Small machining and press shops still load their lathes and presses by hand. They need a floor-mounted six-axis industrial robot arm that lifts part and gripper from a pallet, reaches through the machine's hatch and sets the part in the chuck. It works two shifts a day in coolant splash and mist. It must hold its load when power fails and keep its position reference through a long shutdown. If the base, shoulder or elbow axis overruns, something solid must stop it.

It bolts to floor plates already in use: 450 mm square, four M16 on a 366 mm square, and two 12 mm pins at (−149, 183) and (149, −183) mm from the centre, x pointing rearward. Tools follow ISO 9409-1-50-7-M6. An existing cabinet feeds six 200 V servo axes through a size 24B power plug and a size 16B signal plug.

The maker builds machine tools. Special tooling must pay for itself within two years, and two fitters with one hoist build each arm.

| Target | Value |
|---|---|
| Payload | 20 kg |
| Reach, base axis to wrist centre | 1,595 mm |
| Load moment at forearm roll / wrist bend / tool turn | 40 / 50 / 22 N m |
| Base swing | at least ±150° |
| Shoulder swing from upright | at least 110° forward, 80° back |
| Wrist bend | at least ±120° |
| Speed: base / shoulder and elbow / wrist axes | at least 140 / 100 / 175 °/s |
| Repeatability | ±0.1 mm |
| Hatch to enter, straight, at any roll | 270 mm round, 550 mm deep |
| Fixed parts behind base axis, cabinet plugs off | at most 360 mm |
| Mass | at most 350 kg |
| Shutdown without loss of position | 3 months |
| Volume | 600 a year |
| Works cost without cabinet | at most €12,000 |

---

**What 20 kg at full stretch asks**

I number the axes J1 to J6 from the floor up. The payload weighs 196 N. A moment of 50 N m at the wrist bend puts its centre 255 mm from that axis. With the tool face 132 mm out, the load may sit 123 mm beyond the flange.

I set the shoulder 190 mm ahead of the base axis, make the lower arm 650 long, raise the forearm 192 above the elbow axis and place the wrist 730 ahead of it. Then 190 + 650 + √(192² + 730²) = 1,595 mm.

At the shoulder the payload, centred on the tool face, makes 196 × 1.54 = 302 N m. With my link masses I estimate 1,023 N m in all, and 313 N m at the elbow. A load centred 123 mm farther out adds 24 N m to each.

**A shoulder without a balancer**

I could put the elbow motor at the shoulder and drive the elbow through a parallel rod. That takes 9 kg off the elbow and saves 9 × 9.81 × 0.65 = 57 N m, about a twentieth. It also adds a rod and its bearings, and ties the elbow's travel to the shoulder's. I keep the motor on the elbow.

The lower arm stands on one side only, so it swings past the turret, and the motors sit on the axes opposite it. Each reducer's own bearings carry the joint.

J1 to J3 get cycloidal reducers:

- **J2:** a 3 kW motor of 9.55 N m, at 161:1 and 0.8 efficiency, gives 1,230 N m. The size 110 gear is rated 1,078, so 1,078 counts. At 110:1 the motor would give only 840, less than the 1,023 needed.
- **J1:** the same motor and gear size at 110:1 gives 840 N m. It carries no weight, only inertia: 20 × 1.73² = 60 kg m² of payload and about 95 of arm, by estimate. That gives 5.4 rad/s², or 163°/s in just over half a second.
- **J3:** 1.5 kW at 121:1 gives 462 N m. The size 40 gear is rated 412, against at most 337 needed.

**Getting cables past the base**

A hollow J1 reducer with its motor to one side would let the cables rise through the axis, but it needs a further gear. The cost aim decides for a plain reducer with the motor upright on the axis.

The cables then go round the pedestal in a circular energy chain. They are 12 mm thick and I bend them at 7.5 diameters, R90. Two runs 180 mm apart, the chain's 18 mm and a 16 mm floor need 214 mm, so the drum is 243 high. Its foot is 408 mm square. The plugs and the encoder batteries share the back of one box behind the drum.

**A forearm that fits the hatch**

The classic slim wrist has all three motors behind the elbow, with nested shafts and bevel gears. It needs matched bevels, whose play a fitter has to set by hand. I place each motor near its axis instead. The J6 motor weighs 1.2 kg at 1.4 m and costs the shoulder 16 N m.

All three wrist axes use strain-wave gears with crossed-roller bearings:

- **J4:** a 400 W motor, 1.27 N m, lies beside the roll axis. Through 50:1 alone it gives 44 N m, too close to 40. A 24:36 belt raises that to 1.27 × 75 × 0.7 = 66.7, which I rate at 66.
- **J5:** the same motor lies across the fork and drives a 100:1 gear by belt. The gear's 52 N m rating sets the limit.
- **J6:** 200 W at 80:1 gives 36 N m before seal drag. The gear is rated 29, against 22.

Both belts sit ahead of their gears, so their stretch reaches the tool divided by 50 or 100. The J5 motor is 120 mm long with its encoder, which makes the fork 140 wide and 210 over its covers. Its corners turn in a circle of about 230 mm.

**Iron behind, aluminium in front**

The 350 kg limit lets me use ductile iron for base, turret, lower arm and elbow. It is stiffer than aluminium at the same wall. The lower arm is a hollow box with walls of about 9 mm. At its waist, where a hand window opens it, the peak 2,695 N m gives about 2,695 / 140 cm³ = 19 MPa, so stiffness governs. Forearm and wrist body hang farthest out and are aluminium A356.

These hollow shapes are sand cast with cores at 600 a year, with draft and 3 mm of stock on most machined faces. The side covers and rear cap are open shells without cores, and go into gravity dies; one side cover serves both sides, 1,200 a year. Lids are flat laser-cut steel with rubber gaskets. Hubs, shafts and pins are turned. The pinions' teeth are case-hardened, and so are their 35 mm hubs, because a seal lip runs on them at 5.5 m/s. Small lead holders are printed. The guard round the J4 shaft is the one injection-moulded piece.

Motors, reducers, bearings, seals, belts, chain and connectors are bought. The cycloidal units are ordered drilled to my pattern.

**Stops that bend first**

The stops are pins of S355 structural steel in 40 mm deep sockets. At J2, peak torque and arm weight press 36 kN on the pin, 29 mm from its socket: 1,044 N m on a section of 4.15 cm³, or about 250 MPa. S355 yields at about 335 MPa, so the pin stands that, but it bends in a full-speed overrun and is then renewed. At peak torque J1's 25 mm pin takes 16 kN, 37 mm out: 592 N m on 1.49 cm³, or about 400 MPa. That is past yield, so it must be thicker.

**Leads, assembly and service**

Two trunks and an earth wire leave the turret, enter the lower arm on the J2 axis and leave it on the J3 axis. They end behind the elbow's lid, the trunks at a plug bank and the wire on a lug. The wrist leads run through a 22 mm bore on the J4 axis. The J6 leads roll in a flat loop of R34 beside the fork, so J5 bends them without twisting them.

The fitters prepare turret, lower arm, elbow, forearm and wrist on the bench, then put them on from the base up. A trial build must show that two of them manage with one hoist. The J1 motor and the J2 drive go in once the turret stands on the base, and the J5 drive once the wrist is in its fork. Each joint is centred by a pilot and clocked by a dowel, or by two at J5. Gauge pins or a key set the zeros. The battery lid comes off with the cabinet still plugged in. Changing the J4 belt means parting the wrist leads at their coupling.

**Check against the brief**

- **Payload, 20 kg:** to be tested. By my estimated masses J2 has only 5% in hand with the load centred on the tool face, and 3% with it 123 mm farther out. The castings must be weighed, and the iron elbow lightened if they exceed my estimate.
- **Reach:** met, 1,595 mm.
- **Wrist moments:** J4 met, 66 against 40; J6 met, 29 against 22. J5 to be tested: 52 against 50 leaves 2 N m for the wrist's own weight, which I must add up; if it takes more, J5 needs a stronger gear.
- **Swing:** met, base ±170°, shoulder 132° forward and 95° back, wrist bend ±133°.
- **Speeds:** met, 163 at the base, 111 and 125 at shoulder and elbow, at least 198 at the wrist. The top speeds of J4 to J6 run their motors above the nominal 3,000 rpm, which the supplier must confirm; 175°/s does not.
- **Repeatability:** to be tested.
- **Hatch:** met, about 230 mm; the slim part is 650 mm long.
- **Floor plate and pins:** met, with a 408 mm foot, 18 mm holes on the 366 mm square and 12 mm holes at both pin places. **Behind the axis:** met, 323 mm.
- **Tool face and cabinet plugs:** met in size, seven M6 on 50 mm and housings 24B and 16B. The buyer must confirm the plugs' contact layout. The pockets for the flange's own screws interrupt the centring bore over about half its round.
- **Mass:** met. I aim at 290 kg; my link estimates add up to 311.
- **Power failure:** every motor has a spring-applied brake; holding to be tested.
- **Shutdown:** met by calculation. Two 8.5 Ah cells at 0.3 mA last over six years.
- **Overrun:** to be tested. The J1 stop lug's edge may dent; its pressure must be worked out with the thicker pin.
- **Coolant:** to be tested. A 3 mm gap under the turret's disc stays open. The disc overhangs it and the drum drains, but mist can reach the battery board, which needs a protective coat that isn't in the model yet.
- **Cable and gear life over two shifts:** to be tested. The trunks twist up to 170° per metre at J3. Gear life has yet to be calculated from the duty cycle.
- **Volume and tooling:** the choices above suit 600 a year; payback not costed, for want of quotes for dies and mould.
- **Cost:** not costed; a priced parts list must be set against €12,000. One motor and gear size for J1 and J2, the plain J1 reducer, no balancer, flat lids and the shared side cover serve it.

design.py (build123d, millimetres) builds the pieces and their assembly, and ends with product, the parts list, where each made piece names the folder of its shop programs. Its other words: bodies: what moves as one, the first standing still; joins: how the copies of a body hold; joints: a tree, each at 0 in the pose drawn; couples: gears, screws, belts and cables; cables: drawn only; order: each copy with the way it comes from, and how far; show: about six seconds of the product at work; stands: false if it is held, hung or bolted down; mounted: what a wall, door or bench holds; planet: wheels on a carrier; yearly: how many are made in a year; spec: the ratings, loads, sizes and flows of such a product; drives: what moves each axis; tools: tool points with their payload; unit: two parts of one bought reducer or screw; tolerances: datums, sizes and fits that matter, by piece. Part 1 of 5:

FILE: design.py
"""Six-axis industrial robot arm: 20 kg payload, 1595 mm reach. The forearm points to -x, the large motors to -y."""

import math
from collections import namedtuple
from functools import cache

from build123d import *


X, Y, Z = Vector(1, 0, 0), Vector(0, 1, 0), Vector(0, 0, 1)
CUT, COMMON = Mode.SUBTRACT, Mode.INTERSECT

# ---------------------------------------------------------------- axes
SHOULDER_AHEAD, SHOULDER_HIGH = 190, 585
ARM_LONG, ELBOW_RISE, FOREARM_LONG, FLANGE_OUT = 650, 192, 730, 132
J2_AT = Vector(-SHOULDER_AHEAD, 0, SHOULDER_HIGH)
J3_AT = J2_AT + Z * ARM_LONG
BARREL = Z * ELBOW_RISE
WRIST_AT = J3_AT + BARREL - X * FOREARM_LONG

# ---------------------------------------------------------------- shop sizes
STOCK, DRAFT, LEAD_IN, PLAY, PRESS = 3, 1.5, 0.5, 0.04, 0.02
BEARING_FIT, END_FLOAT = 0.01, 0.5  # k5 on ground seats; each shaft is located at one end and floats at the other
PITCH = {3: 0.5, 4: 0.7, 5: 0.8, 6: 1, 8: 1.25, 10: 1.5, 12: 1.75, 14: 2, 25: 1.5}  # M25: a gland's thread
CLEARANCE = {3: 3.4, 4: 4.5, 5: 5.5, 6: 6.6, 8: 9, 10: 11, 12: 13.5, 14: 15.5, 16: 18}
CAP_HEAD = {3: (5.5, 2.5), 4: (7, 3), 5: (8.5, 4), 6: (10, 5), 8: (13, 6), 10: (16, 8), 12: (18, 10), 14: (21, 12)}  # ISO 4762: head, key
BUTTON_HEAD = {3: (5.7, 1.65, 2), 4: (7.6, 2.2, 2.5), 5: (9.5, 2.75, 3)}  # ISO 7380: head, height, key
GASKET, GASKET_FITTED = 1, 0.85
SEAL_WASHERS, SEAL_WASHER_T = {12: (12.7, 19), 14: (14.7, 22)}, 1.5  # bonded seals, over holes of the fine series
PORT_D, PORT_PITCH, PORT_THREAD, PLUG_L, PLUG_IN, PLUG_TAPER = 10, 1, 10, 8, 6, 1 / 16  # DIN 906 taper plugs M10 x 1, and how far they go in until they are tight
SMALL_PLUG, SMALL_PLUG_L, SMALL_PLUG_HEAD = 5, 4, (8, 2.5)  # the wrist's plugs seat on a shoulder with a seal
DOWEL_L = {4: 10, 5: 12, 8: 20}  # ISO 2338. Each link is centred on its gear by a pilot, and clocked by a dowel that is pressed half its length into the link
DOWEL_SLOT, DOWEL_PLAY = 1, 0.02  # in the gear the dowel stands in a slot that points to the axis: its play along and across
ZERO_PIN, NOTCH = 6, 3  # an axis is at zero when a gauge pin passes its two holes, or a key drops into its two notches

# A group of like holes: the middles of their mouths, and the way out of the metal. sink: (diameter, depth) of a counterbore. fine: a fine thread's pitch.
Holes = namedtuple("Holes", "spots way d depth thread through sink fine", defaults=(0, False, None, 0))
# Grease ports: the drilled way, and the thread in its mouth, which ends short of the grease room.
Ports = namedtuple("Ports", "drilled mouth")
# Bores on one axis, widest first, as (diameter, depth) from the mouth.
Seat = namedtuple("Seat", "at way steps")
# A notch runs from the middle of its round end, on a face that looks along way, out through the rim.
Notch = namedtuple("Notch", "at way out")


def facing(way, at=(0, 0, 0)):
    """The plane through at that looks along way."""
    return Plane(at, x_dir=Y if abs(way.X) > 0.5 and abs(way.Y) < 0.5 else X, z_dir=way)


def polar(r, degrees):
    return r * math.cos(math.radians(degrees)), r * math.sin(math.radians(degrees))


def spaced(count, first=0):
    return [first + 360 * k / count for k in range(count)]


def ring(at, way, circle, angles):
    return [facing(way, at).from_local_coords(polar(circle / 2, a)) for a in angles]


def corners(at, way, across, along):
    return [facing(way, at).from_local_coords((u * across / 2, v * along / 2)) for u, v in ((1, 1), (-1, 1), (-1, -1), (1, -1))]


def tapped(spots, way, m, depth, through=False):
    return Holes([Vector(p) for p in spots], way, m, depth, m, through)


def clear(spots, way, m, depth, sink=None):
    return Holes([Vector(p) for p in spots], way, CLEARANCE[m], depth, 0, True, sink)


def pressed(spots, way, d, through=0):
    return slip(spots, way, d, through)._replace(d=d - PRESS)


def slip(spots, way, d, through=0):
    return Holes([Vector(p) for p in spots], way, d, through or DOWEL_L[d] / 2 + 2, 0, through > 0)


def notch_at(at, way, r, angle):
    out = ring(Z * 0, way, 2, [angle])[0]
    return Notch(at + out * r, way, out)


def sealed(spots, way, m, depth, sink):
    return Holes([Vector(p) for p in spots], way, m + 1, depth, 0, True, sink)


def ports(spots, way, long, d=PORT_D - PORT_PITCH):
    return Ports(Holes([Vector(p) for p in spots], way, d, long, 0, True), tapped(spots, way, PORT_D, PORT_THREAD)._replace(fine=PORT_PITCH))


def pitch_of(holes):
    return holes.fine or PITCH.get(holes.thread, 0)


def tap_drill(m, fine=0):
    return round(m - (fine or PITCH[m]) + 0.01, 1)


def drilled_depth(holes):
    return holes.depth + 3 * pitch_of(holes) if holes.thread and not holes.through else holes.depth


# Each unit is ordered by size class, ratio and rating, drilled as it is drawn here
Cycloidal = namedtuple("Cycloidal", "flange flange_t spigot spigot_l ring_l carrier case_circle case_m bolt_circle bolt_m bolt_angles dowel cranks crank_r")
RV110 = Cycloidal(244, 15, 182, 26, 21, 150, 222, 10, 124, 14, [a + b for a in spaced(3, 60) for b in (-18, 18)], (124, [60]), 3, 37.5)
RV40 = Cycloidal(190, 14, 160, 24, 15, 120, 175, 8, 92, 12, [a + b for a in spaced(2, 90) for b in (-27, 0, 27)], (98, [45]), 2, 30)
CARRIER_PROUD, CARRIER_PILOT, CASE_ANGLES, RING_PINS, ECCENTRIC_R = 5, 4, spaced(12, 15), 40, 15
MODULE, SHIFT, BACKLASH, SPUR_WIDE, SPUR_SUNK = 1.25, 0.3, 0.08, 10, 2
J1_TEETH, J2_TEETH, J3_TEETH = (16, 44), (12, 48), (12, 36)  # pinion, spur gear
BIG_FLANGE, BIG_FLANGE_T, BIG_CORNER, BIG_FRAME, BIG_CHAMFER = 150, 14, 90, 120, 31
BIG_CAP, BIG_CAP_L, BIG_LONG, BIG_SHORT = 62, 28, 165, 134
BIG_SPIGOT, BIG_CIRCLE, BIG_SHAFT, BIG_SHAFT_L, BIG_SHOULDER = 95, 165, 22, 40, 5
RIB_AT, MOTOR_RIBS, MOTOR_RIB = 63, (-12, -4, 4, 12), (9, 3)
# A large motor's round connectors: thread, its pitch, coupling nut, shell, length of the straight plug, height and reach of the angled one's outlet
Plug = namedtuple("Plug", "thread pitch nut shell long high side")
M23, SIZE_24, SOCKET_L = Plug(23, 1, 27, 20, 24, 24, 20), Plug(38.1, 1.41, 44, 32, 54, 36, 32), 10  # size 24: 1 1/2-18 UNEF
SMALL_FRAME, SMALL_SPIGOT, SMALL_CIRCLE, SMALL_SHAFT, SMALL_SHAFT_L = 60, 50, 70, 14, 25
SMALL_CAP, SMALL_CAP_L, SMALL_LONG, SMALL_SHORT, LEAD_OUTLET = 46, 20, 100, 70, 8
J6_SOCKET, J6_PLUG, J6_PLUG_WIDE, J6_PLUG_SCREW, J6_LEADS_AT = (18, 31), (23.5, 39.5), 18, 27.5, 35.5  # from the J6 motor's axis
J4_CASE, J4_CASE_CIRCLE, J4_CASE_FROM, J4_CASE_TO, J4_OUTPUT, J4_OUTPUT_CIRCLE, J4_HUB_END = 142, 132, 10, 34, 114, 100, 66
J5_RING, J5_RING_T, J5_RING_CIRCLE, J5_PILOT, J5_SPLINE, J5_SPLINE_CIRCLE = 90, 16, 82, 46, 70, 62
J6_FLANGE, J6_FLANGE_T, J6_CIRCLE, J6_CASE, J6_OUTPUT, J6_OUTPUT_CIRCLE, J6_LONG = 79, 6, 71, 63, 48, 27, 38
THIN_BEARING = (40, 52, 7)  # 6808: bore, outside, width
WRIST_O_RING, PILOT_O_RING, FACE_GROOVE, MOTOR_SEAL = (54, 1.5), (47, 1.5), (2, 1.15), (15, 26, 5)

# ---------------------------------------------------------------- stops
# A stop is a mild steel pin in a deep socket. It bears the drive's peak torque and the arm's weight; in an overrun it bends before the castings give, and is then renewed.
STOP_D, STOP_PLAY, STOP_IN, STOP_OUT, STOP_BOSS, STOP_BOSS_L = 25, 0.1, 40, 46, 48, 66
BUFFER_D, BUFFER_L, BUFFER_STRETCH = 35, 24, 0.4
J2_STOP_D, J2_STOP_COLLAR, J2_STOP_NECK, J2_STOP_OUT, J2_STOP_SINK, J2_STOP_BOSS = 35, 42, 30, 50, (14, 14), 60
J2_BUFFER_D, J2_BUFFER_L = 46, 16  # squeezed by a quarter when the flank meets the collar


def case_face(unit):
    """From the carrier's face to the face that the case is screwed to."""
    return CARRIER_PROUD + unit.ring_l + unit.flange_t


def motor_seat(at, way, wall):
    """Spigot of a large motor, lip seal 35 x 52 x 7, and the way through for the pinion"""
    return Seat(Vector(at), way, [(BIG_SPIGOT, 5), (52, 13), (44, wall)])


def stop_sockets(spots, way, d=STOP_D):
    return Holes([Vector(p) for p in spots], way, 8, STOP_IN + 16, 8, False, (d, STOP_IN))


def motor_taps(at, way):
    return tapped(ring(at, way, BIG_CIRCLE, spaced(4, 45)), way, 8, 13)


# ---------------------------------------------------------------- pinions
# The hub is the track of a lip seal to DIN 3760: case-hardened like the teeth, and ground. The set screw's mouth passes the lip and is countersunk
HUB_D, HUB_END, HUB_BORE_END, STEM_D, RUN_OUT, PINION_WIDE, SET_SCREW_AT = 35, 50, 43, 20, 12, 12, 26
HUB_CONE, KEYWAY_END = (12, 43), 39
J1_REACH, J2_REACH = 61, 132  # from the motor's face to the carrier's
J1_TEETH_FROM = J1_REACH + SPUR_SUNK - 1
J2_TEETH_FROM = J2_REACH - SPUR_SUNK - SPUR_WIDE - 1
PINION_SET = tapped([(0, HUB_D / 2, SET_SCREW_AT)], Y, 6, 7.5, True)

# ---------------------------------------------------------------- harness
# Two trunks and an earth wire run laced together from the turret to the elbow: the place of each in the bundle, and its diameter.
TRUNK_D, EARTH_D = 13, 4
BUNDLE = [(-7.5, -2, TRUNK_D), (7.5, -2, TRUNK_D), (0, 7, EARTH_D)]
ENTRY_T, ENTRY, ENTRY_CUT, ENTRY_SCREWS, SWIVEL_D, SWIVEL_CUT = 12, (58, 36), (36, 22), 48, 60, 36
SLIM_PLUG, J3_SLIM_PLUG = (13, 9), (15, 12)  # across the leads' in-line plugs, which every way beyond the elbow's junction box lets through
Han = namedtuple("Han", "at flange cut holes")
HAN_IN, HAN_HIGH, HAN_LEVERS, HOOD_HIGH, HOOD_GLAND = 18, 26, 57, 53, (42, 26)
# The chain in the drum: radii, height, wall, radius of the bend (7.5 diameters of its cables), and the angles of its ends and of the bend
CHAIN_CABLE_D = 12
CHAIN_R, CHAIN_HIGH, CHAIN_WALL, CHAIN_BEND, CHAIN_END, CHAIN_TURN = (128.5, 186.5), 18, 2, 7.5 * CHAIN_CABLE_D, 65, 180
LANES = [137.5 + 13.4 * k for k in range(4)]  # signal, arm power, J1 power, J2 power
CHAIN_TAB, CHAIN_POST, CHAIN_POSTS = 24, 12, [polar(137, a) for a in (25, 39)]
DRIVER_END, TRAY_END = 22, -22  # the rigid driver on the chain's moving end is closed to the first angle, and carries the trunks on to the second

# ---------------------------------------------------------------- base and connector box
FOOT, FOOT_T, FOOT_R, FOOT_HOLES, PAD, PAD_T = 408, 24, 18, 366, 134, 4
DRUM_R, DRUM_TOP, DRUM_ROOM_R, BASE_FLOOR = 202.5, 243, 192, 16
J1_MOTOR_Z = 270  # above the turret's floor, so that no water stands round the motor
J1_CARRIER_Z = J1_MOTOR_Z - J1_REACH
PEDESTAL_R, PEDESTAL_Z = 125, J1_CARRIER_Z - case_face(RV110)
SUMP_Z, SUMP_T = PEDESTAL_Z - RV110.spigot_l - 10, 12
DRAIN_D, DRAINS = 36, ring((0, 0, BASE_FLOOR), Z, 316, spaced(4))
BOX_FROM, BOX_WIDEST, BOX_TO, BOX_NECK, BOX_WIDE, BOX_HIGH, BOX_Z = 208, 223, 290, 192, 220, 183, 113.5
BOX_WALL, BOX_FRONT, PANEL_T = 6, 8, 5
BAR_Y, BAR_WIDE, BAR_DEEP = -16, 22, 14  # between the battery lid and the connector panel
WINDOW, WINDOW_Z, BOX_WINDOW, BOX_WINDOW_Z = (124, 84), 86, (124, 108), 98
BOX_GASKET, BOX_SCREWS = (186, 178), (152, 130)
BASE_SEAT = Seat(Z * PEDESTAL_Z, Z, [(RV110.spigot, RV110.spigot_l + 2)])
BASE_CASE_TAPS = tapped(ring(Z * PEDESTAL_Z, Z, RV110.case_circle, CASE_ANGLES), Z, 10, 20)
BASE_FOOT_HOLES = clear(corners(Z * FOOT_T, Z, FOOT_HOLES, FOOT_HOLES), Z, 16, FOOT_T)
BASE_LOCATORS = Holes([Vector(s * 149, -s * FOOT_HOLES / 2, 0) for s in (-1, 1)], -Z, 12, FOOT_T, 0, True)  # for two pins in the floor plate
BASE_DOWEL = pressed(ring(Z * PEDESTAL_Z, Z, RV110.case_circle, [0]), Z, 8)
J1_STOP_R, J1_ZERO_R = 156, 192
STOP_LUG_X, STOP_LUG_T, STOP_LUG_ROOT, STOP_LUG_Z = (150, 170), 24, 15, 219  # the lug's tip and the face of its rib; its root fillets hug the pin
CHAIN_LOW = BASE_FLOOR + CHAIN_HIGH / 2
CHAIN_MIDDLE, CHAIN_UPPER = CHAIN_LOW + CHAIN_BEND, CHAIN_LOW + 2 * CHAIN_BEND
SHELF_R, SHELF_T, SHELF_ANGLES, SHELF_NOTCH, GLIDE_T = 134, 8, (-58, 93), 14, 1  # carries the chain's upper run wherever the bend never comes
SHELF_Z = CHAIN_UPPER - CHAIN_HIGH / 2 - 1 - GLIDE_T
BASE_ZERO = Holes([Vector(J1_ZERO_R, 0, DRUM_TOP)], Z, ZERO_PIN, 12)
OUTLET_WAY, OUTLET_Z, OUTLET_R, OUTLET_BOSS = Vector(*polar(1, -35)), SUMP_Z + 6.5, 201, 26  # the J1 grease leaves through the drum's wall
BASE_OUTLET = ports([OUTLET_WAY * OUTLET_R + Z * OUTLET_Z], OUTLET_WAY, 114.5)
BASE_EARTH_TAP = tapped([(BOX_FROM, 20, 140)], X, 5, 10)  # on the milled, unpainted pad
BASE_BOX_TAPS = tapped(corners((BOX_FROM, 0, BOX_Z), X, *BOX_SCREWS), X, 8, 14)
BASE_CHAIN_TAPS = tapped([(*polar((a + b) / 2, CHAIN_END - CHAIN_TAB / 2), BASE_FLOOR) for a, b in (LANES[:2], LANES[2:])], Z, 5, BASE_FLOOR, True)
BOX_HOLES = clear([p + X * (BOX_FRONT + 2) for p in BASE_BOX_TAPS.spots], X, 8, BOX_FRONT + 2, (16, 2))
BOX_TAPS = tapped([(BOX_TO, y, BOX_Z + z) for y in (98, BAR_Y + 6, BAR_Y - 6, -98) for z in (80, -80)], X, 5, 10)
LID_PIN = (5, 24, 8)  # the battery lid hangs on two pins when its screws are out: diameter, length, depth
BOX_PINS = pressed([(BOX_TO, BAR_Y - 6, BOX_Z + z) for z in (55, -55)], X, LID_PIN[0])._replace(d=LID_PIN[0] - PRESS / 2, depth=LID_PIN[2] + 2)
PANEL_X = BOX_TO + 2 * GASKET_FITTED
PANEL_SIZE = (216, 180)
POWER_HAN, SIGNAL_HAN = Han((13, 0), (43, 140), (35, 112), (32, 130)), Han((83, 0), (43, 113), (35, 86), (32, 103))  # size 24B and 16B bulkhead housings, 13 between their levers
BOARD_AT, BOARD_SIZE, BOARD_HOLES, BOARD_T, STANDOFF_L = (-62, 39), (56, 72), (48, 64), 1.6, 10
CELL_AT, CELL_D, CELL_L, CELL_CLAMP_HOLES, CELL_CLAMP_WIDE, CELL_CLAMP_T = (-62, -38), 26, 50, 72, 20, 1  # ER26500
BOARD_SOCKETS, SOCKET_PINS, SOCKET_HIGH = [(-14, 26), (14, 26), (0, 26), (0, -26)], 2.5, 7  # two cells, a spare, the output
CELL_PAD, CELL_PAD_T, CELL_PAD_FITTED = 46, 5, 3.5
EARTH_AT = (48, -60)

# ---------------------------------------------------------------- turret and its hub
DISC_R, DISC_Z, DISC_T, TUB_R, TUB_WALL, TURRET_FLOOR, TURRET_SEAT_Z = 222, 246, 12, 178, 10, 268, 240
FLARE_FROM, FLARE_TO, FLARE_LEAN, FLARE_R, RIM_NEAR, RIM_FAR = 325, 465, (-77, 64), 187, 420, 455
CHEEK_OUT, CHEEK_IN, WALL_IN, HOLLOW_FAR, WALL_OUT = -123, -92, 41, 78, 118
CHEEK_FRONT, CHEEK_BACK, CHEEK_BACK_Z, LUG_X, LUG_Z, LUG_TOP = -128, 132, 379, (-16, 24), 488, 518
SIDE_PAD_AT, SIDE_PAD, SIDE_PAD_T = (4, 359), (132, 84), 29
SHOULDER_R, BEVEL_R, BEVEL_Y, SHOULDER_BACK, MOTOR_WALL = 138, 90, 41, 104, 18
RECESS_D, RECESS_Y = 32, 25
J2_CASE_Y = J2_REACH - case_face(RV110)
BAND_R, BAND_WIDE, BAND_ANGLES = 141, 10, (-95, -53)  # the low band on the shoulder's far rim
STOP_R, STOP_ANGLES, EAR_Y, LUG_SWEEP = 152, (-180, 143), 90, 172  # the J2 stops, from upright toward the rear, meet the arm's flanks
STOP_MOUTH_Z, STOP_POCKET, STOP_POCKET_L = 271, 29, (54, 10)  # the J1 pin hangs in a pocket that lets it fold either way
SCUPPERS_X, SCUPPER = (-88, 30), (20, 26)  # the tub drains through its far wall, over the disc and outside the base
MARK_WIDE, MARK_T, MARK_TOP, J2_ZERO_R = 36, 13, 159, 151
FAR_LUG_X, FAR_LUG_Y, FAR_LUG_TOP = (40, 76), (80, 116), 420
EYE_Y, EYE_LEAN, EYE_SEAT = 60, 20, 32  # the shoulder's eye leans forward, so that its ring turns clear of the zero mark
EYE_WAY = Z.rotate(Axis.Y, -EYE_LEAN)
EYE_AT = J2_AT + Y * EYE_Y + EYE_WAY * (SHOULDER_R - 1)
REAR_BOX_X, REAR_BOX_Y, REAR_BOX_TOP = (92, 182), (-93, WALL_OUT), 334
LID, LID_Y, LID_Z, LID_T, LID_OPENING = (90, 200), 17, 336, 4, (76, 186)
RISER_R, RISER_ANGLE, RISER_STEP = 136, 6, 10  # the trunks rise one after the other, between the hub and the stop's lug
FLOOR_WAY = [(112, -66, 8), (168, -66, 10), (168, 22, 8), (127, 22, 8)]  # for the trunks, and for a hand that brings the driver's posts under their screws
LEAD_ENTRY_AT, LEAD_ENTRY, LEAD_ENTRY_CUT, LEAD_ENTRY_SCREWS = (142, 16), (64, 162), (48, 140), (48, 151)
LEAD_WAYS = [(156, -22, 12), (128, -44, 12), (156, 15, 7), (140, 76, 7)]  # through the lid: power of J1 and J2, then their encoders
ARM_HAN = Han(Vector(sum(REAR_BOX_X) / 2, WALL_OUT + 3, 303), (43, 93), (35, 65), (32, 83))  # size 10B bulkhead housing, lying: the arm's trunks plug in from outside
HUB_FLANGE, HUB_FLANGE_T, HUB_SPIGOT, HUB_BOSS, HUB_CIRCLE, HUB_BOLT_GRIP = 248, 15, 182, 164, 222, 23.5
HUB_GROOVE, HUB_GROOVE_Z, MOTOR_GASKET = (4, 2.5), 246, (BIG_SPIGOT + 2, 153)  # the gasket lies in a recess, and the motor's corners on metal
TURRET_HUB_SEAT = Seat(Z * TURRET_SEAT_Z, -Z, [(HUB_SPIGOT, J1_MOTOR_Z + 3 - TURRET_SEAT_Z)])
TURRET_HUB_TAPS = tapped(ring(Z * TURRET_SEAT_Z, -Z, HUB_CIRCLE, CASE_ANGLES), -Z, 10, 18)
TURRET_J1_STOP = stop_sockets([(-J1_STOP_R, 0, STOP_MOUTH_Z)], -Z)
TURRET_HUB_DOWEL = pressed(ring(Z * TURRET_SEAT_Z, -Z, HUB_CIRCLE, [90]), -Z, 8)
TURRET_J1_ZERO = slip([(J1_ZERO_R, 0, DISC_Z)], -Z, ZERO_PIN, DISC_T)
TURRET_J2_ZERO = slip([J2_AT + Vector(0, EAR_Y, J2_ZERO_R)], Y, ZERO_PIN, MARK_T)
TURRET_MARK_TAPS = tapped([(-210, y, DISC_Z) for y in (-14, 14)], -Z, 6, DISC_T, True)
TURRET_CASE_SEAT = Seat(J2_AT + Y * SHOULDER_BACK, Y, [(RV110.flange + 4, SHOULDER_BACK - J2_CASE_Y), (RV110.spigot, SHOULDER_BACK - J2_CASE_Y + RV110.spigot_l + 7)])
TURRET_CASE_TAPS = tapped(ring(J2_AT + Y * J2_CASE_Y, Y, RV110.case_circle, CASE_ANGLES), Y, 10, 22)
TURRET_CASE_DOWEL = pressed(ring(J2_AT + Y * J2_CASE_Y, Y, RV110.case_circle, [0]), Y, 8)
TURRET_PORTS = ports(ring(J2_AT + Y * RECESS_Y, -Y, RV110.case_circle, spaced(4, 45)), -Y, 16)
TURRET_J2_STOPS = stop_sockets(ring(J2_AT + Y * SHOULDER_BACK, Y, 2 * STOP_R, [a - 90 for a in STOP_ANGLES]), Y, J2_STOP_D)
TURRET_MOTOR_SEAT, TURRET_MOTOR_TAPS = motor_seat(J2_AT, -Y, MOTOR_WALL), motor_taps(J2_AT, -Y)
LID_AT = Vector(sum(REAR_BOX_X) / 2, LID_Y, LID_Z)
TURRET_LID_TAPS = tapped(corners(LID_AT, Z, LID_OPENING[0] - 4, LID_OPENING[1] - 4), Z, 5, 10)
TURRET_HAN_TAPS = tapped(corners(ARM_HAN.at, Y, *ARM_HAN.holes[::-1]), Y, 4, 8)
TURRET_CHAIN_HOLES = clear([(*at, TURRET_FLOOR) for at in CHAIN_POSTS], Z, 6, TURRET_FLOOR - DISC_Z)
TURRET_PAD_TAPS = tapped(corners((SIDE_PAD_AT[0], CHEEK_OUT - SIDE_PAD_T, SIDE_PAD_AT[1]), -Y, 108, 60), -Y, 8, 14)
# Three lifting eyes stand round the centre of gravity, with the arm upright or folded
TURRET_EYE_TAPS = tapped([(sum(LUG_X) / 2, (CHEEK_OUT + CHEEK_IN) / 2, LUG_TOP), (sum(FAR_LUG_X) / 2, sum(FAR_LUG_Y) / 2, FAR_LUG_TOP)], Z, 12, 22)
SHOULDER_EYE_TAP = tapped([EYE_AT], EYE_WAY, 12, 22)
TURRET_FIXTURE_HOLES = clear([(*polar(200, a), DISC_Z + DISC_T) for a in (60, 80)], Z, 8, DISC_T)  # transport fixture
HUB_LOW = J1_CARRIER_Z - CARRIER_PILOT
HUB_RECESS = MOTOR_GASKET[1] + 2
HUB_MOTOR_SEAT = Seat(Z * (J1_MOTOR_Z - GASKET_FITTED), Z, [(d, deep - GASKET_FITTED) for d, deep in motor_seat(Z * J1_MOTOR_Z, Z, J1_REACH).steps])
HUB_MOTOR_TAPS = motor_taps(Z * J1_MOTOR_Z, Z)
HUB_BOLT_HOLES = sealed(ring(Z * J1_MOTOR_Z, Z, RV110.bolt_circle, RV110.bolt_angles), Z, 14, J1_REACH, (23, J1_REACH - HUB_BOLT_GRIP))
HUB_FLANGE_HOLES = clear(TURRET_HUB_TAPS.spots, Z, 10, HUB_FLANGE_T)
HUB_PILOT_SEAT = Seat(Z * HUB_LOW, -Z, [(RV110.carrier, CARRIER_PILOT)])
HUB_DOWELS = pressed(ring(Z * J1_CARRIER_Z, Z, *RV110.dowel), -Z, 8), slip([p - Z * HUB_FLANGE_T for p in TURRET_HUB_DOWEL.spots], -Z, 8, HUB_FLANGE_T)
HUB_CROSS_WAY = ports([(-HUB_FLANGE / 2, 0, TURRET_SEAT_Z - HUB_FLANGE_T / 2)], -X, HUB_FLANGE / 2 - 20)
HUB_INLET, NIPPLE_HIGH = ports([(-83, 0, J1_MOTOR_Z)], Z, J1_MOTOR_Z - HUB_CROSS_WAY.mouth.spots[0].Z, 5), 24  # in front of the motor, clear of its plugs

# ---------------------------------------------------------------- lower arm, from the J2 axis
ARM_NEAR, ARM_FAR, ARM_WALL, ARM_LOW_R, ARM_TOP_R, ARM_WAIST = 128, 212, 9, 97, 73, (73, 300)
SKIRT_R, SKIRT_Y, ARM_LUG, ARM_LUG_Y = 120, 119, (74, 144, 166), 93
J3_MOTOR_Y = -5
J3_CARRIER_Y = J3_MOTOR_Y + J2_REACH
J3_CASE_Y = J3_CARRIER_Y - case_face(RV40)
COVER_Y, COVER_T, J3_ZERO_R = ARM_FAR + 1, 4, 116
ARM_LID_AT, ARM_LID, ARM_WINDOW, ARM_LID_SCREWS = Vector(0, COVER_Y, ARM_LONG / 2), (80, 120), (52, 92), (66, 106)  # over the trunks' clip
CLIP_PAD_AT, CLIP_PAD, TRUNKS_APART = Vector(0, 147, ARM_LID_AT.Z), (48, 32), 30
ArmHub = namedtuple("ArmHub", "at unit face web mouth cover circle")
ARM_HUBS = [ArmHub(Z * 0, RV110, J2_REACH, 150, 156, 182, 169), ArmHub(Z * ARM_LONG, RV40, J3_CARRIER_Y, 145, 116, 139, 126)]
RELIEF_D, RELIEF_DEEP = 64, 5
ARM_SEATS = [Seat(Y * SKIRT_Y, -Y, [(RV110.spigot + 4, J2_REACH - CARRIER_PILOT - SKIRT_Y), (RV110.carrier, J2_REACH - SKIRT_Y)]),
             Seat(Z * ARM_LONG + Y * (J3_CARRIER_Y - CARRIER_PILOT), -Y, [(RV40.carrier, CARRIER_PILOT)])]
ARM_BOLT_HOLES = [sealed(ring(h.at + Y * (h.web + 2), Y, h.unit.bolt_circle, h.unit.bolt_angles), Y, h.unit.bolt_m, h.web + 2 - h.face, (CAP_HEAD[h.unit.bolt_m][0] + 2, 2)) for h in ARM_HUBS]
ARM_PORTS = [ports([h.at + Vector(x, h.web + 2, 0) for x in (-22, 22)], Y, h.web + 2 - h.face - RELIEF_DEEP) for h in ARM_HUBS]
ARM_COVER_TAPS = [tapped(ring(h.at + Y * COVER_Y, Y, h.circle, spaced(4, 45)), Y, 5, 9) for h in ARM_HUBS]
ARM_DOWELS = [pressed(ring(h.at + Y * h.face, Y, *h.unit.dowel), -Y, 8) for h in ARM_HUBS]
ARM_ZEROS = Holes([Vector(0, ARM_LUG_Y, J2_ZERO_R)], -Y, ZERO_PIN, 12), Holes([Vector(0, ARM_NEAR, ARM_LONG - J3_ZERO_R)], -Y, ZERO_PIN, 8)
ARM_LID_TAPS = tapped(corners(ARM_LID_AT, Y, *ARM_LID_SCREWS), Y, 5, COVER_Y - ARM_FAR + ARM_WALL, True)
ARM_CLIP_TAP, ARM_EARTH_TAP = tapped([CLIP_PAD_AT - Z * 9], Y, 6, 10), tapped([CLIP_PAD_AT + Z * 9], Y, 5, 10)

# ---------------------------------------------------------------- elbow, from the J3 axis
BARREL_R, BARREL_FRONT, BARREL_BACK, BARREL_WALL, BACK_WALL = 90, -212, 90, 7, 14
BULGE_R, BULGE_HIGH, BULGE_FROM, BULGE_FULL = 125, 108, -50, -32
BLOCK_HALF, BLOCK_RING_R, BLOCK_RING_Y, GUSSET, GUSSET_Y = 89, 108, 28, ((-99, 8), (-176, 89)), 30
BLOCK_BEVEL, GUSSET_RECESS_AT, GUSSET_RECESS = 8, (-124, 80), (26, 10)
TOP_PADS_X, TOP_PAD, TOP_RIB, TOP_PAD_Z = (-168, -46), (16, 72), 8, ELBOW_RISE + 94
JUNCTION_X, JUNCTION_Z, JUNCTION_Y, JUNCTION_TOP = (-206, -100), (165, 252), 132, 268
CAP_L, CAP_TAPER, CAP_WALL, CAP_GRIP, CAP_STOCK = 46, 14, 4, 20, 2
ROLL_HUB_D, ROLL_HUB_T, ROLL_SPIGOT, ROLL_PILOT, ROLL_GAP = 168, 15, 80, 3, 1
J4_FACE = BARREL_FRONT - ROLL_GAP + ROLL_HUB_T - ROLL_PILOT  # the output of the J4 gear
GUARD_D, GUARD_WALL, GUARD_FLANGE, GUARD_FLANGE_T, GUARD_CIRCLE, GUARD_TAPER, J4_CASE_END = 62, 2, 106, 2.5, 96, 1, 58
VENT_D, VENT_R = 28, 54
BELT_PITCH, BELT_WIDE, BELT_BACK, BELT_AT, PITCH_LINE = 5, 9, 1.7, 18, 0.57  # HTD 5M
SMALL_PULLEY, LARGE_PULLEY, PULLEY_WIDE, PULLEY_RIM, GROOVE_WIDE, GROOVE_DEEP = 24, 36, 12, 2, 3.2, 2.1
J4_CENTRES, J5_CENTRES = 71.9, 220  # belts 295 and 560 long
MOTOR_PLATE, MOTOR_PLATE_T, MOTOR_SLOTS, MOTOR_WINDOW = (70, 92), 4, (44, 78), (68, 64)
RETAINER, RETAINER_T, RETAINER_HOLES, BEARING_LIP = 58, 2, 46, 47
J4_MOTOR_AT = BARREL + Vector(BARREL_BACK, -J4_CENTRES, 0)
J4_SHAFT_FROM, J4_SHAFT_TO, J4_SHAFT_D, J4_SHAFT_BORE, J4_SHAFT_CIRCLE = J4_FACE + 42, BARREL_BACK + 16, 45, 28, 34
TUBE_D, TUBE_BORE, TUBE_TO = 25, 22, BARREL_BACK + 24.5
GUIDE_LEGS, GUIDE_Z, GUIDE_T, GUIDE_TOP = [(38, 26), (38, -26)], 25.5, 4, 40
NOZZLE_D, NOZZLE_BORE, NOZZLE_L, NOZZLE_FLARE, NOZZLE_SLIT, FENCE, TIE_X, TIE_WIDE, TIE_T = TUBE_BORE - 0.6, 18, 8, 6, 5.5, (5.5, 8), 32.5, 3.5, 1
J3_STOP_R, J3_STOP_ANGLES, J3_STOP_Y = 135, (-62, -28), 104  # from upright toward the rear; they meet the arm's flanks
ELBOW_CASE_SEAT = Seat(Y * J3_CASE_Y, Y, [(RV40.spigot, RV40.spigot_l + 2)])
ELBOW_CASE_TAPS = tapped(ring(Y * J3_CASE_Y, Y, RV40.case_circle, CASE_ANGLES), Y, 8, 18)
ELBOW_MOTOR_SEAT, ELBOW_MOTOR_TAPS = motor_seat(Y * J3_MOTOR_Y, -Y, MOTOR_WALL), motor_taps(Y * J3_MOTOR_Y, -Y)
ELBOW_CASE_DOWEL = pressed(ring(Y * J3_CASE_Y, Y, RV40.case_circle, [0]), Y, 8)
ELBOW_STOPS = stop_sockets(ring(Y * J3_STOP_Y, Y, 2 * J3_STOP_R, [a - 90 for a in J3_STOP_ANGLES]), Y)
ELBOW_ZERO = slip([(0, J3_CASE_Y - 1, -J3_ZERO_R)], Y, ZERO_PIN, 24)
ELBOW_NOTCH = notch_at(BARREL + X * BARREL_FRONT, -X, ROLL_HUB_D / 2 - 1, 90)
ELBOW_FIXTURE_HOLES = Holes([Vector(74, J3_MOTOR_Y + 1, z) for z in (-74, 74)], -Y, 9, J3_CASE_Y - J3_MOTOR_Y, 0, True)  # transport fixture
ELBOW_J4_SEAT = Seat(BARREL + X * BARREL_FRONT, -X, [(ROLL_HUB_D + 2 * ROLL_GAP, ROLL_HUB_T), (J4_CASE, J4_FACE + J4_CASE_TO - BARREL_FRONT)])
ELBOW_J4_TAPS = tapped(ring(BARREL + X * (J4_FACE + J4_CASE_TO), -X, J4_CASE_CIRCLE, CASE_ANGLES), -X, 5, 12)
ELBOW_J4_DOWEL = pressed(ring(BARREL + X * (J4_FACE + J4_CASE_TO), -X, J4_CASE_CIRCLE, [0]), -X, 4)
ELBOW_BEARING_SEAT = Seat(BARREL + X * BARREL_BACK, X, [THIN_BEARING[1:], (BEARING_LIP, BACK_WALL)])
ELBOW_RETAINER_TAPS = tapped(corners(BARREL + X * BARREL_BACK, X, RETAINER_HOLES, RETAINER_HOLES), X, 4, 9)
ELBOW_PLATE_TAPS = tapped(corners(J4_MOTOR_AT, X, *MOTOR_SLOTS), X, 5, 9)
ELBOW_GUIDE_TAPS = tapped([BARREL + Vector(BARREL_BACK, y, z) for y, z in GUIDE_LEGS], X, 4, 9)
CAP_SCREWS_AT = [(47, 47), (47, -47), (-31, 59), (-31, -59)]
ELBOW_CAP_TAPS = tapped([BARREL + Vector(BARREL_BACK, y, z) for y, z in CAP_SCREWS_AT], X, 5, BACK_WALL, True)
ELBOW_GLAND_TAP, J3_LEAD_D, J3_LEADS_APART = tapped([(BLOCK_HALF, 57, 97)], X, 25, 9, True), 8, 9
ELBOW_PORTS = [ports([way * BLOCK_HALF + Y * 21], way, 23) for way in (X, -Z)]  # grease inlet and outlet
JUNCTION_AT = Vector(sum(JUNCTION_X) / 2, JUNCTION_Y, sum(JUNCTION_Z) / 2)
JUNCTION_LID, JUNCTION_OPENING, JUNCTION_ENTRY_X = (104, 85), (92, 73), 26
BANK, BANK_UNDER, BANK_FOOT, BANK_SCREWS_AT = (32, 52, 30), 36, 2, [(-27, -18), (-27, 18)]  # under the lid, from its cable entry, with room for the trunks to fan out
BANK_SPOTS = {(column, row): (8 * column, 13 * (row - 1.5)) for column in (-1, 1) for row in range(4)}  # rows from below: J3, the wrist's power, its encoders, J4
ELBOW_LID_TAPS = tapped(corners(JUNCTION_AT, Y, 90, 71), Y, 5, 10)
JUNCTION_FLOOR, EARTH_SPOT_D = 95, STOP_D  # the earth lug lies on a bare spot face in the floor of the junction box
ELBOW_EARTH_TAP = tapped([(JUNCTION_AT.X - 12, JUNCTION_FLOOR, JUNCTION_AT.Z - 12)], Y, 5, 10)
ELBOW_PAD_TAPS = tapped([(x, s * TOP_PAD[1] / 2, TOP_PAD_Z) for x in TOP_PADS_X for s in (-1, 1)], Z, 8, 10)
CAP_HOLES = clear([(y, z, CAP_L) for y, z in CAP_SCREWS_AT], Z, 5, CAP_L, (10, CAP_L - CAP_GRIP))

# ---------------------------------------------------------------- forearm, from the wrist centre
FORK_R, FORK_LONG, FORK_HALF, SLOT_HALF, SLOT_END, CROWN, FORK_WALL = 60, 340, 70, 48, 130, 6, 7
SLOT_NOSE = (96, 28)  # the slot's end slopes from the crown to here
CHEEK_BEVEL = 3
NECK_R, NECK_END, RIB_R, RIB_T, NECK_PILOT, NECK_CIRCLE = 39, 500, 55, 12, 50, 64
ROLL_DISC_D, ROLL_DISC_T = 176, 17
ROLL_CIRCLE, ROLL_ANGLES = 156, [a + b for a in spaced(4) for b in (-12, 12)]  # a straight driver passes the fork to these screws
COUPLING_AT, COUPLING, COUPLING_FOOT, COUPLING_SCREWS = Vector(225, FORK_HALF, 0), (44, 40, 20), 2, 82
SIDE_COVER_R, SIDE_COVER_H, SIDE_COVER_TAPER, SIDE_COVER_EDGE, SIDE_COVER_WALL, SIDE_COVER_GRIP, SIDE_COVER_STOCK = 59, 34, 12, 6, 4, 12, 1.5
SIDE_SCREWS_AT = [(x, z) for x in (-98, -12, 100, 160) for z in (-45, 45)]  # from the cover's middle
J5_BORE, J5_PLATE_D, J5_PLATE_T, J5_PLATE_CIRCLE, J5_DOWEL_CIRCLE, J5_ZERO_R = 91, 106, 6, 98, 99, 40
J5_MOTOR_AT = Vector(J5_CENTRES, -FORK_HALF, 0)
FORK_J5_SEAT = Seat(-Y * FORK_HALF, -Y, [(J5_BORE, FORK_HALF - SLOT_HALF)])
FORK_J5_TAPS = tapped(ring(-Y * FORK_HALF, -Y, J5_PLATE_CIRCLE, spaced(8, 22.5)), -Y, 3, 8)
FORK_PLATE_TAPS = tapped(corners(J5_MOTOR_AT, -Y, *MOTOR_SLOTS), -Y, 5, FORK_WALL + 2, True)
FORK_BEARING_SEAT = Seat(Y * FORK_HALF, Y, [(THIN_BEARING[1] + PLAY / 2, THIN_BEARING[2] + 2 * END_FLOAT), (BEARING_LIP, FORK_HALF - SLOT_HALF)])
FORK_RETAINER_TAPS = tapped(corners(Y * FORK_HALF, Y, RETAINER_HOLES, RETAINER_HOLES), Y, 4, 9)
FORK_COVER_TAPS = [tapped([(FORK_LONG / 2 + x, s * FORK_HALF, z) for x, z in SIDE_SCREWS_AT], Y * s, 4, 11) for s in (-1, 1)]
FORK_CLIP_TAP = tapped([(144, FORK_HALF, 0)], Y, 4, FORK_WALL + 2, True)
# The J6 leads wind on a reel that turns with the wrist, and roll in a flat loop under the far side cover: J5 bends them, and does not twist them
J6_LEAD_D = 4.5
REEL_R, REEL_WALL, REEL_LIP, REEL_TIERS, REEL_FLOOR, REEL_T, REEL_FOOT = 34, 2.5, 36.5, (87, 92), 82, 2, 8  # to the leads' middle, 7.5 of their diameters
REEL_OUT, REEL_TIE, LOOP_X, ANCHOR_X = 290, 243, 110, 61  # the way the leads leave the axis, the angle of their tie, the loop's middle, and the tie at its other end
ANCHOR_FOOT, ANCHOR_FOOT_T, ANCHOR_L = ((45, 66), (-32, -12)), 3, 10
FORK_ANCHOR_TAPS = tapped([(x, FORK_HALF, -18) for x in (50, 58)], Y, 3, 9)
FORK_NECK_SEAT = Seat(X * NECK_END, X, [(NECK_PILOT, ROLL_PILOT + 1)])
FORK_NECK_TAPS = tapped(ring(X * NECK_END, X, NECK_CIRCLE, spaced(8)), X, 6, 15)
FORK_NECK_DOWEL = pressed(ring(X * NECK_END, X, NECK_CIRCLE, [22.5]), X, 5)
FORK_J5_DOWELS = pressed(ring(-Y * FORK_HALF, -Y, J5_DOWEL_CIRCLE, spaced(2, 90)), -Y, 4)
DOWEL_POSITION = 0.02  # the zone round the true place of each of these holes, and of their mates in the plate
FORK_COUPLING_TAPS = tapped([COUPLING_AT + Z * s * COUPLING_SCREWS / 2 for s in (-1, 1)], Y, 4, FORK_WALL + 2, True)
FORK_ZERO = slip([(-J5_ZERO_R, FORK_HALF, 0)], Y, tap_drill(6), FORK_HALF - SLOT_HALF)
FORK_ZERO_TAP = tapped(FORK_ZERO.spots, Y, 6, 8)  # for the plug that closes it
ROLL_OUTER_HOLES = clear(ring(Z * 0, -Z, ROLL_CIRCLE, ROLL_ANGLES), -Z, 6, ROLL_DISC_T, (11, 6))
ROLL_DISC_DOWELS = slip(ring(Z * 0, Z, NECK_CIRCLE, [22.5]), -Z, 5), slip(ring(Z * ROLL_DISC_T, Z, ROLL_CIRCLE, [45]), Z, 5)
ROLL_DISC_NOTCH = notch_at(Z * ROLL_DISC_T, Z, ROLL_DISC_D / 2 - 2, 270)
ROLL_HUB_HOLES = clear(ring(Z * 0, -Z, J4_OUTPUT_CIRCLE, spaced(8, 22.5)), -Z, 6, ROLL_HUB_T - ROLL_PILOT, (11, 6.5))
ROLL_HUB_TAPS = tapped(ring(Z * 0, -Z, ROLL_CIRCLE, ROLL_ANGLES), -Z, 6, ROLL_HUB_T, True)
ROLL_HUB_DOWELS = pressed(ring(Z * 0, Z, ROLL_CIRCLE, [45]), -Z, 5), pressed(ring(Z * (ROLL_HUB_T - ROLL_PILOT), Z, J4_OUTPUT_CIRCLE, [0]), Z, 5, ROLL_HUB_T - ROLL_PILOT)
ROLL_INNER_HOLES = clear(ring(Z * (ROLL_DISC_T - ROLL_PILOT), Z, NECK_CIRCLE, spaced(8)), Z, 6, ROLL_DISC_T - ROLL_PILOT, (11, 7))
SIDE_COVER_HOLES = clear([(x, y, SIDE_COVER_H) for x, y in SIDE_SCREWS_AT], Z, 4, SIDE_COVER_H, (8, SIDE_COVER_H - SIDE_COVER_GRIP))
J5_PLATE_HOLES = clear(ring(Z * J5_PLATE_T, Z, J5_PLATE_CIRCLE, spaced(8, 22.5)) + ring(Z * J5_PLATE_T, Z, J5_SPLINE_CIRCLE, spaced(16)), Z, 3, J5_PLATE_T + 3)
J5_PLATE_DOWELS = slip(ring(Z * J5_PLATE_T, Z, J5_DOWEL_CIRCLE, spaced(2, 90)), Z, 4, J5_PLATE_T)._replace(d=4 + DOWEL_PLAY)  # two dowels beside a pilot need play
J5_PLATE_PORTS = tapped(ring(Z * J5_PLATE_T, Z, 47, spaced(2, 360 / 32)), Z, SMALL_PLUG, J5_PLATE_T, True)  # grease inlet and outlet
J4_SHAFT_TAPS = tapped(ring(Z * J4_SHAFT_TO, Z, J4_SHAFT_CIRCLE, spaced(6, 30)), Z, 3, 8)

# ---------------------------------------------------------------- wrist, from its centre
WRIST_HALF, WRIST_FRONT, WRIST_BACK, HUMP_R, HUMP_HALF, WRIST_RIB_R = 46, 64, 26, 59, 18, 48.5
J6_MOTOR_OUT, J6_GEAR_OUT, WRIST_ROOM, LEAD_WAY = 44, 56, 64, (41, 19)
WRIST_CAP, WRIST_CAP_H, WRIST_CAP_EDGE, WRIST_CAP_ROOM, WRIST_CAP_HOLES, WRIST_CAP_GRIP, WRIST_CAP_LOBE = (90, 74), 25, 2, (56, 50, 21), (78, 46), 10, 14
NOSE_PLATE_T, NOSE_FLATS, NOSE_R, NOSE_L, NOSE_HOLES, NOSE_SEAL = 6, 80, 45, 56, 76, (60, 70, 7)
TOOL_D, TOOL_T, TOOL_BORE, TOOL_CIRCLE, TOOL_GRIP, TOOL_PILOT = 63, 11, 31.5, 50, 18, 1.5  # ISO 9409-1-50-7-M6
TOOL_L = FLANGE_OUT - J6_GEAR_OUT - J6_LONG
STUB_D, STUB_BORE, STUB_PILOT, STUB_CIRCLE, STUB_L = 45, 18, 22, 30, FORK_HALF - WRIST_HALF
STUB_SHOULDER = STUB_L - THIN_BEARING[2] - END_FLOAT
STUB_ANGLES = (60, 120, 240, 300)  # clear of the leads' way
J5_SHAFT_KEYS = ((4, 12, 12, 60), (5, 10, SMALL_SHAFT, FORK_HALF + BELT_AT))  # key, its length, shaft, place
WRIST_GEAR_SEAT = Seat(-X * WRIST_FRONT, -X, [(J6_FLANGE + 2, WRIST_FRONT - J6_GEAR_OUT), (SMALL_SPIGOT, WRIST_FRONT - J6_MOTOR_OUT)])
WRIST_GEAR_TAPS = tapped(ring(-X * J6_GEAR_OUT, -X, J6_CIRCLE, spaced(6)), -X, 4, 7.5)
WRIST_MOTOR_HOLES = clear(ring(-X * J6_GEAR_OUT, -X, SMALL_CIRCLE, spaced(4, 45)), -X, 4, J6_GEAR_OUT - J6_MOTOR_OUT, (8, 6.5))
WRIST_NOSE_TAPS = tapped(corners(-X * WRIST_FRONT, -X, NOSE_HOLES, NOSE_HOLES), -X, 5, 12)
WRIST_J5_SEAT = Seat(-Y * WRIST_HALF, -Y, [(J5_PILOT, 2), (16 - PRESS / 2, 7), (12, 9)])

WRIST_J5_TAPS = tapped(ring(-Y * WRIST_HALF, -Y, J5_RING_CIRCLE, spaced(12)[2:11]), -Y, 3, 10)  # nine of the gear's twelve holes: three lie behind the body
J5_RING_DOWELS, J6_DOWEL = (135, 225), (38, [30])  # with the plate's two, they take J5's torque when the screws' friction is spent
WRIST_J5_DOWELS = pressed(ring(-Y * WRIST_HALF, -Y, J5_RING_CIRCLE, J5_RING_DOWELS), -Y, 4)
WRIST_ZERO = Holes([Vector(-J5_ZERO_R, WRIST_HALF, 0)], Y, FORK_ZERO.d, 8)
WRIST_STUB_SEAT = Seat(Y * WRIST_HALF, Y, [(STUB_PILOT, 3), (STUB_BORE, WRIST_HALF - WRIST_ROOM / 2)])
WRIST_STUB_TAPS = tapped(ring(Y * WRIST_HALF, Y, STUB_CIRCLE, STUB_ANGLES), Y, 4, WRIST_HALF - WRIST_ROOM / 2, True)
WRIST_CAP_TAPS = tapped(corners(X * WRIST_BACK, X, *WRIST_CAP_HOLES), X, 4, 8)
WRIST_PORTS = [tapped([way * WRIST_RIB_R - X * (J6_MOTOR_OUT + J6_GEAR_OUT) / 2], way, SMALL_PLUG, 10)._replace(sink=(SMALL_PLUG_HEAD[0] + 1, SMALL_PLUG_HEAD[1] + 0.5))
               for way in (-Z, Z)]  # grease inlet and outlet
WRIST_GREASE_WAYS = [Holes(port.spots, port.way, tap_drill(SMALL_PLUG), WRIST_RIB_R - SMALL_SPIGOT / 2 + 1.5, 0, True) for port in WRIST_PORTS]
WRIST_CAP_SCREW_HOLES = clear(corners(Z * WRIST_CAP_H, Z, *WRIST_CAP_HOLES), Z, 4, WRIST_CAP_H, (8, WRIST_CAP_H - WRIST_CAP_GRIP))
NOSE_SCREW_HOLES = clear(corners(Z * 0, -Z, NOSE_HOLES, NOSE_HOLES), -Z, 5, NOSE_PLATE_T)
NOSE_BACK_SEAT = Seat(Z * 0, -Z, [(J6_FLANGE + 1, 3), (J6_CASE, NOSE_L)])
NOSE_SEAL_SEAT = Seat(Z * NOSE_L, Z, [(NOSE_SEAL[1], NOSE_SEAL[2] + 1)])
TOOL_TAPS = tapped(ring(Z * TOOL_L, Z, TOOL_CIRCLE, spaced(8, 270)[1:]), Z, 6, 10)
TOOL_DOWEL = Holes(ring(Z * TOOL_L, Z, TOOL_CIRCLE, [270]), Z, 6, 10)
TOOL_HOLES = clear(ring(Z * TOOL_L, Z, J6_OUTPUT_CIRCLE, spaced(6)), Z, 5, TOOL_L, (9, TOOL_L - TOOL_GRIP))
TOOL_GEAR_DOWEL = pressed(ring(Z * 0, Z, *J6_DOWEL), -Z, 4)
TOOL_NOTCH, NOSE_NOTCH = [notch_at(Z * z, Z, r, 67.5) for z, r in ((TOOL_L, TOOL_D / 2 - 0.5), (NOSE_L, NOSE_SEAL[1] / 2 + 4))]
STUB_HOLES = clear(ring(Z * STUB_L, Z, STUB_CIRCLE, STUB_ANGLES), Z, 4, STUB_L)
STUB_REEL_TAPS = tapped(ring(Z * STUB_L, Z, STUB_CIRCLE, spaced(2)), Z, 3, 8)
PULLEY_SET = tapped([(SMALL_PULLEY * BELT_PITCH / math.tau - PITCH_LINE, 0, PULLEY_WIDE / 2)], X, 3, 12, True)
LARGE_PULLEY_WEB = 5
TEETH_FROM = BELT_AT - PULLEY_WIDE / 2 + 0.5  # from the motor's face to a driven pulley's rim
LARGE_PULLEY_HOLES = clear(ring(Z * (J4_SHAFT_TO - BARREL_BACK + LARGE_PULLEY_WEB), Z, J4_SHAFT_CIRCLE, spaced(6, 30)), Z, 3, LARGE_PULLEY_WEB)


# ================================================================ sketches and features
def outline(on, points):
    """A polygon on a plane; a third number rounds that corner."""
    with BuildSketch(on) as sketch:
        Polygon(*[p[:2] for p in points], align=None)
        for p in points:
            if len(p) > 2:
                fillet(sketch.vertices().sort_by_distance((p[0], p[1], 0))[0], p[2])
    return sketch.sketch


def oblong(on, wide, high, radius=0, bevel=0):
    with BuildSketch(on) as sketch:
        RectangleRounded(wide, high, radius) if radius else Rectangle(wide, high)
        if bevel:
            chamfer(sketch.vertices(), bevel)
    return sketch.sketch


def circle(on, d):
    with BuildSketch(on) as sketch:
        Circle(d / 2)
    return sketch.sketch


def stadium(on, centres, d, angle=0):
    with BuildSketch(on) as sketch:
        SlotCenterToCenter(centres, d, rotation=angle)
    return sketch.sketch


def trimmed_square(on, side, radius):
    with BuildSketch(on) as sketch:
        Rectangle(side, side)
        Circle(radius, mode=COMMON)
    return sketch.sketch


def spin(profile, on=Plane.XY, mode=Mode.ADD):
    """Revolves a profile of (radius, height) about the plane's normal."""
    return revolve(outline(Plane(on.origin, x_dir=on.x_dir, z_dir=-on.y_dir), profile), Axis(on.origin, on.z_dir), mode=mode)


def post(at, way, d, length, mode=Mode.ADD, taper=0):
    spin([(0, 0), (d / 2, 0), (d / 2 - length * math.tan(math.radians(taper)), length), (0, length)], facing(way, at), mode)


def block(xs, ys, zs, mode=Mode.ADD, radius=0):
    extrude(oblong(facing(Z, (sum(xs) / 2, sum(ys) / 2, zs[0])), xs[1] - xs[0], ys[1] - ys[0], radius), zs[1] - zs[0], mode=mode)


def side_profile(points, ys, mode=Mode.ADD):
    """An outline in x and z, from one y to the other."""
    extrude(outline(facing(-Y, Y * ys[0]), points), ys[1] - ys[0], dir=Y, mode=mode)


def sector(radii, zs, angles, mode=Mode.ADD, about=Plane.XY):
    """Part of a ring round the plane's normal."""
    on = Plane((0, 0, 0), x_dir=(*polar(1, angles[0]), 0), z_dir=(*polar(1, angles[0] - 90), 0))
    section = oblong(on.shift_origin(on.from_local_coords((sum(radii) / 2, sum(zs) / 2))), radii[1] - radii[0], zs[1] - zs[0])
    return revolve(section.moved(about.location), Axis(about.origin, about.z_dir), angles[1] - angles[0], mode=mode)


def drill(*groups):
    for holes in groups:
        r, deep = holes.d / 2, drilled_depth(holes)
        core = tap_drill(holes.thread, holes.fine) / 2 if holes.thread else r
        mouth = [(holes.sink[0] / 2, 0), (holes.sink[0] / 2, -holes.sink[1]), (r, -holes.sink[1])] if holes.sink else [(r, 0)]
        below = [(core, -holes.depth), (core, -deep)] if deep > holes.depth else []
        point = 0 if holes.through else core * math.tan(math.radians(31))
        tool = spin([(0, 0), *mouth, (r, -holes.depth), *below, (0, -deep - point)], mode=Mode.PRIVATE)
        with Locations(*[facing(holes.way, p) for p in holes.spots]):
            add(tool, mode=CUT)


def dowel_slots(holes, play=DOWEL_PLAY):
    """Slots in place of the holes, each pointing to the z axis."""
    for p in holes.spots:
        extrude(stadium(Plane(p, x_dir=(p.X, p.Y, 0), z_dir=-holes.way), DOWEL_SLOT, holes.d + play), holes.depth, mode=CUT)


def bore(*seats):
    """Stepped bores, each step with its lead-in."""
    for seat in seats:
        profile, top = [(0, STOCK)], 0
        for d, deep in seat.steps:
            profile += [(d / 2 + LEAD_IN, STOCK)] * (top == 0) + [(d / 2 + LEAD_IN, -top), (d / 2, -top - LEAD_IN), (d / 2, -deep)]
            top = deep
        spin([*profile, (0, -top)], facing(seat.way, seat.at), CUT)


def skim(at, way, d):
    """Takes the stock off a round pad."""
    post(at, way, d, STOCK + 1, CUT)


def cut_notch(notch):
    extrude(stadium(Plane(notch.at + notch.out * 5, x_dir=notch.out, z_dir=-notch.way), 10, NOTCH), NOTCH, mode=CUT)


def face_groove(at, way, o_ring):
    r, (wide, deep) = sum(o_ring) / 2, FACE_GROOVE
    spin([(r - wide / 2, -deep), (r + wide / 2, -deep), (r + wide / 2, 0), (r - wide / 2, 0)], facing(way, at), CUT)


def keyway(bore_d, key, zs):
    """DIN 6885 keyway in a hub, toward +x."""
    block((0, keyway_to(bore_d, key)), (-key / 2, key / 2), zs, CUT)


def keyway_to(bore_d, key):
    return bore_d / 2 + {4: 1.8, 5: 2.3, 6: 2.8}[key]


def keyseat_at(shaft_d, key):
    return shaft_d / 2 - {4: 2.5, 5: 3, 6: 3.5}[key]


def keyseat(shaft_d, key, length, z):
    extrude(stadium(facing(X, (keyseat_at(shaft_d, key), 0, z)), length - key, key, 90), key, mode=CUT)


def gear_outline(on, teeth, shift):
    """Involute teeth of 20 degrees, one of them on +x."""
    pressure, pitch_r = math.radians(20), MODULE * teeth / 2
    base, tip, root = pitch_r * math.cos(pressure), pitch_r + MODULE * (1 + shift), pitch_r - MODULE * (1.25 - shift)
    involute = lambda a: math.tan(a) - a
    half = (MODULE * (math.pi / 2 + 2 * shift * math.tan(pressure)) - BACKLASH) / (2 * pitch_r) + involute(pressure)
    start = max(base, root)
    flank = [(r, math.degrees(half - involute(math.acos(base / r)))) for r in (start, (start + tip) / 2, tip)]
    with BuildSketch(on) as sketch:
        with BuildLine():
            for a in spaced(teeth):
                for s in (-1, 1):
                    ThreePointArc(*[polar(r, a + s * w) for r, w in flank])
                    if root < base:
                        Line(polar(root, a + s * flank[0][1]), polar(base, a + s * flank[0][1]))
                Line(polar(tip, a - flank[2][1]), polar(tip, a + flank[2][1]))
                Line(polar(root, a + flank[0][1]), polar(root, a + 360 / teeth - flank[0][1]))
        make_face()
    return sketch.sketch


# ================================================================ base
@cache
def base_body():
    with BuildPart() as part:
        extrude(oblong(facing(Z, Z * PAD_T), FOOT, FOOT, FOOT_R), FOOT_T - PAD_T, taper=DRAFT)
        for p in corners(Z * PAD_T, Z, FOOT - PAD, FOOT - PAD):
            extrude(oblong(facing(-Z, p), PAD, PAD, FOOT_R), PAD_T + STOCK, taper=DRAFT)
        post(Z * FOOT_T, Z, 2 * DRUM_R, DRUM_TOP + STOCK - FOOT_T, taper=1)
        neck_top, neck_from = BOX_Z + BOX_HIGH / 2 - 1, 150
        loft([oblong(facing(Z, ((neck_from + BOX_FROM + STOCK) / 2, 0, z)), BOX_FROM + STOCK - neck_from, wide) for z, wide in ((FOOT_T - 2, BOX_NECK), (neck_top, BOX_NECK - 7))])
    return part.part


def shelf_notch(z):
    """Lets a screwdriver down to the chain's fixed end."""
    angle = CHAIN_END - CHAIN_TAB / 2
    return stadium(facing(Z, (*polar((SHELF_R + sum(LANES[2:]) / 2) / 2, angle), z)), sum(LANES[2:]) / 2 - SHELF_R, SHELF_NOTCH, angle)


def chain_shelf():
    """Both ends are bevelled, so that the chain rides up on it."""
    with BuildPart() as part:
        sector((SHELF_R, DRUM_R), (SHELF_Z - SHELF_T, SHELF_Z), SHELF_ANGLES)
        chamfer(part.edges().filter_by(GeomType.LINE).filter_by(Plane.XY).group_by(Axis.Z)[-1], SHELF_T / 2)
        extrude(shelf_notch(SHELF_Z), -SHELF_T, mode=CUT)
    return part.part
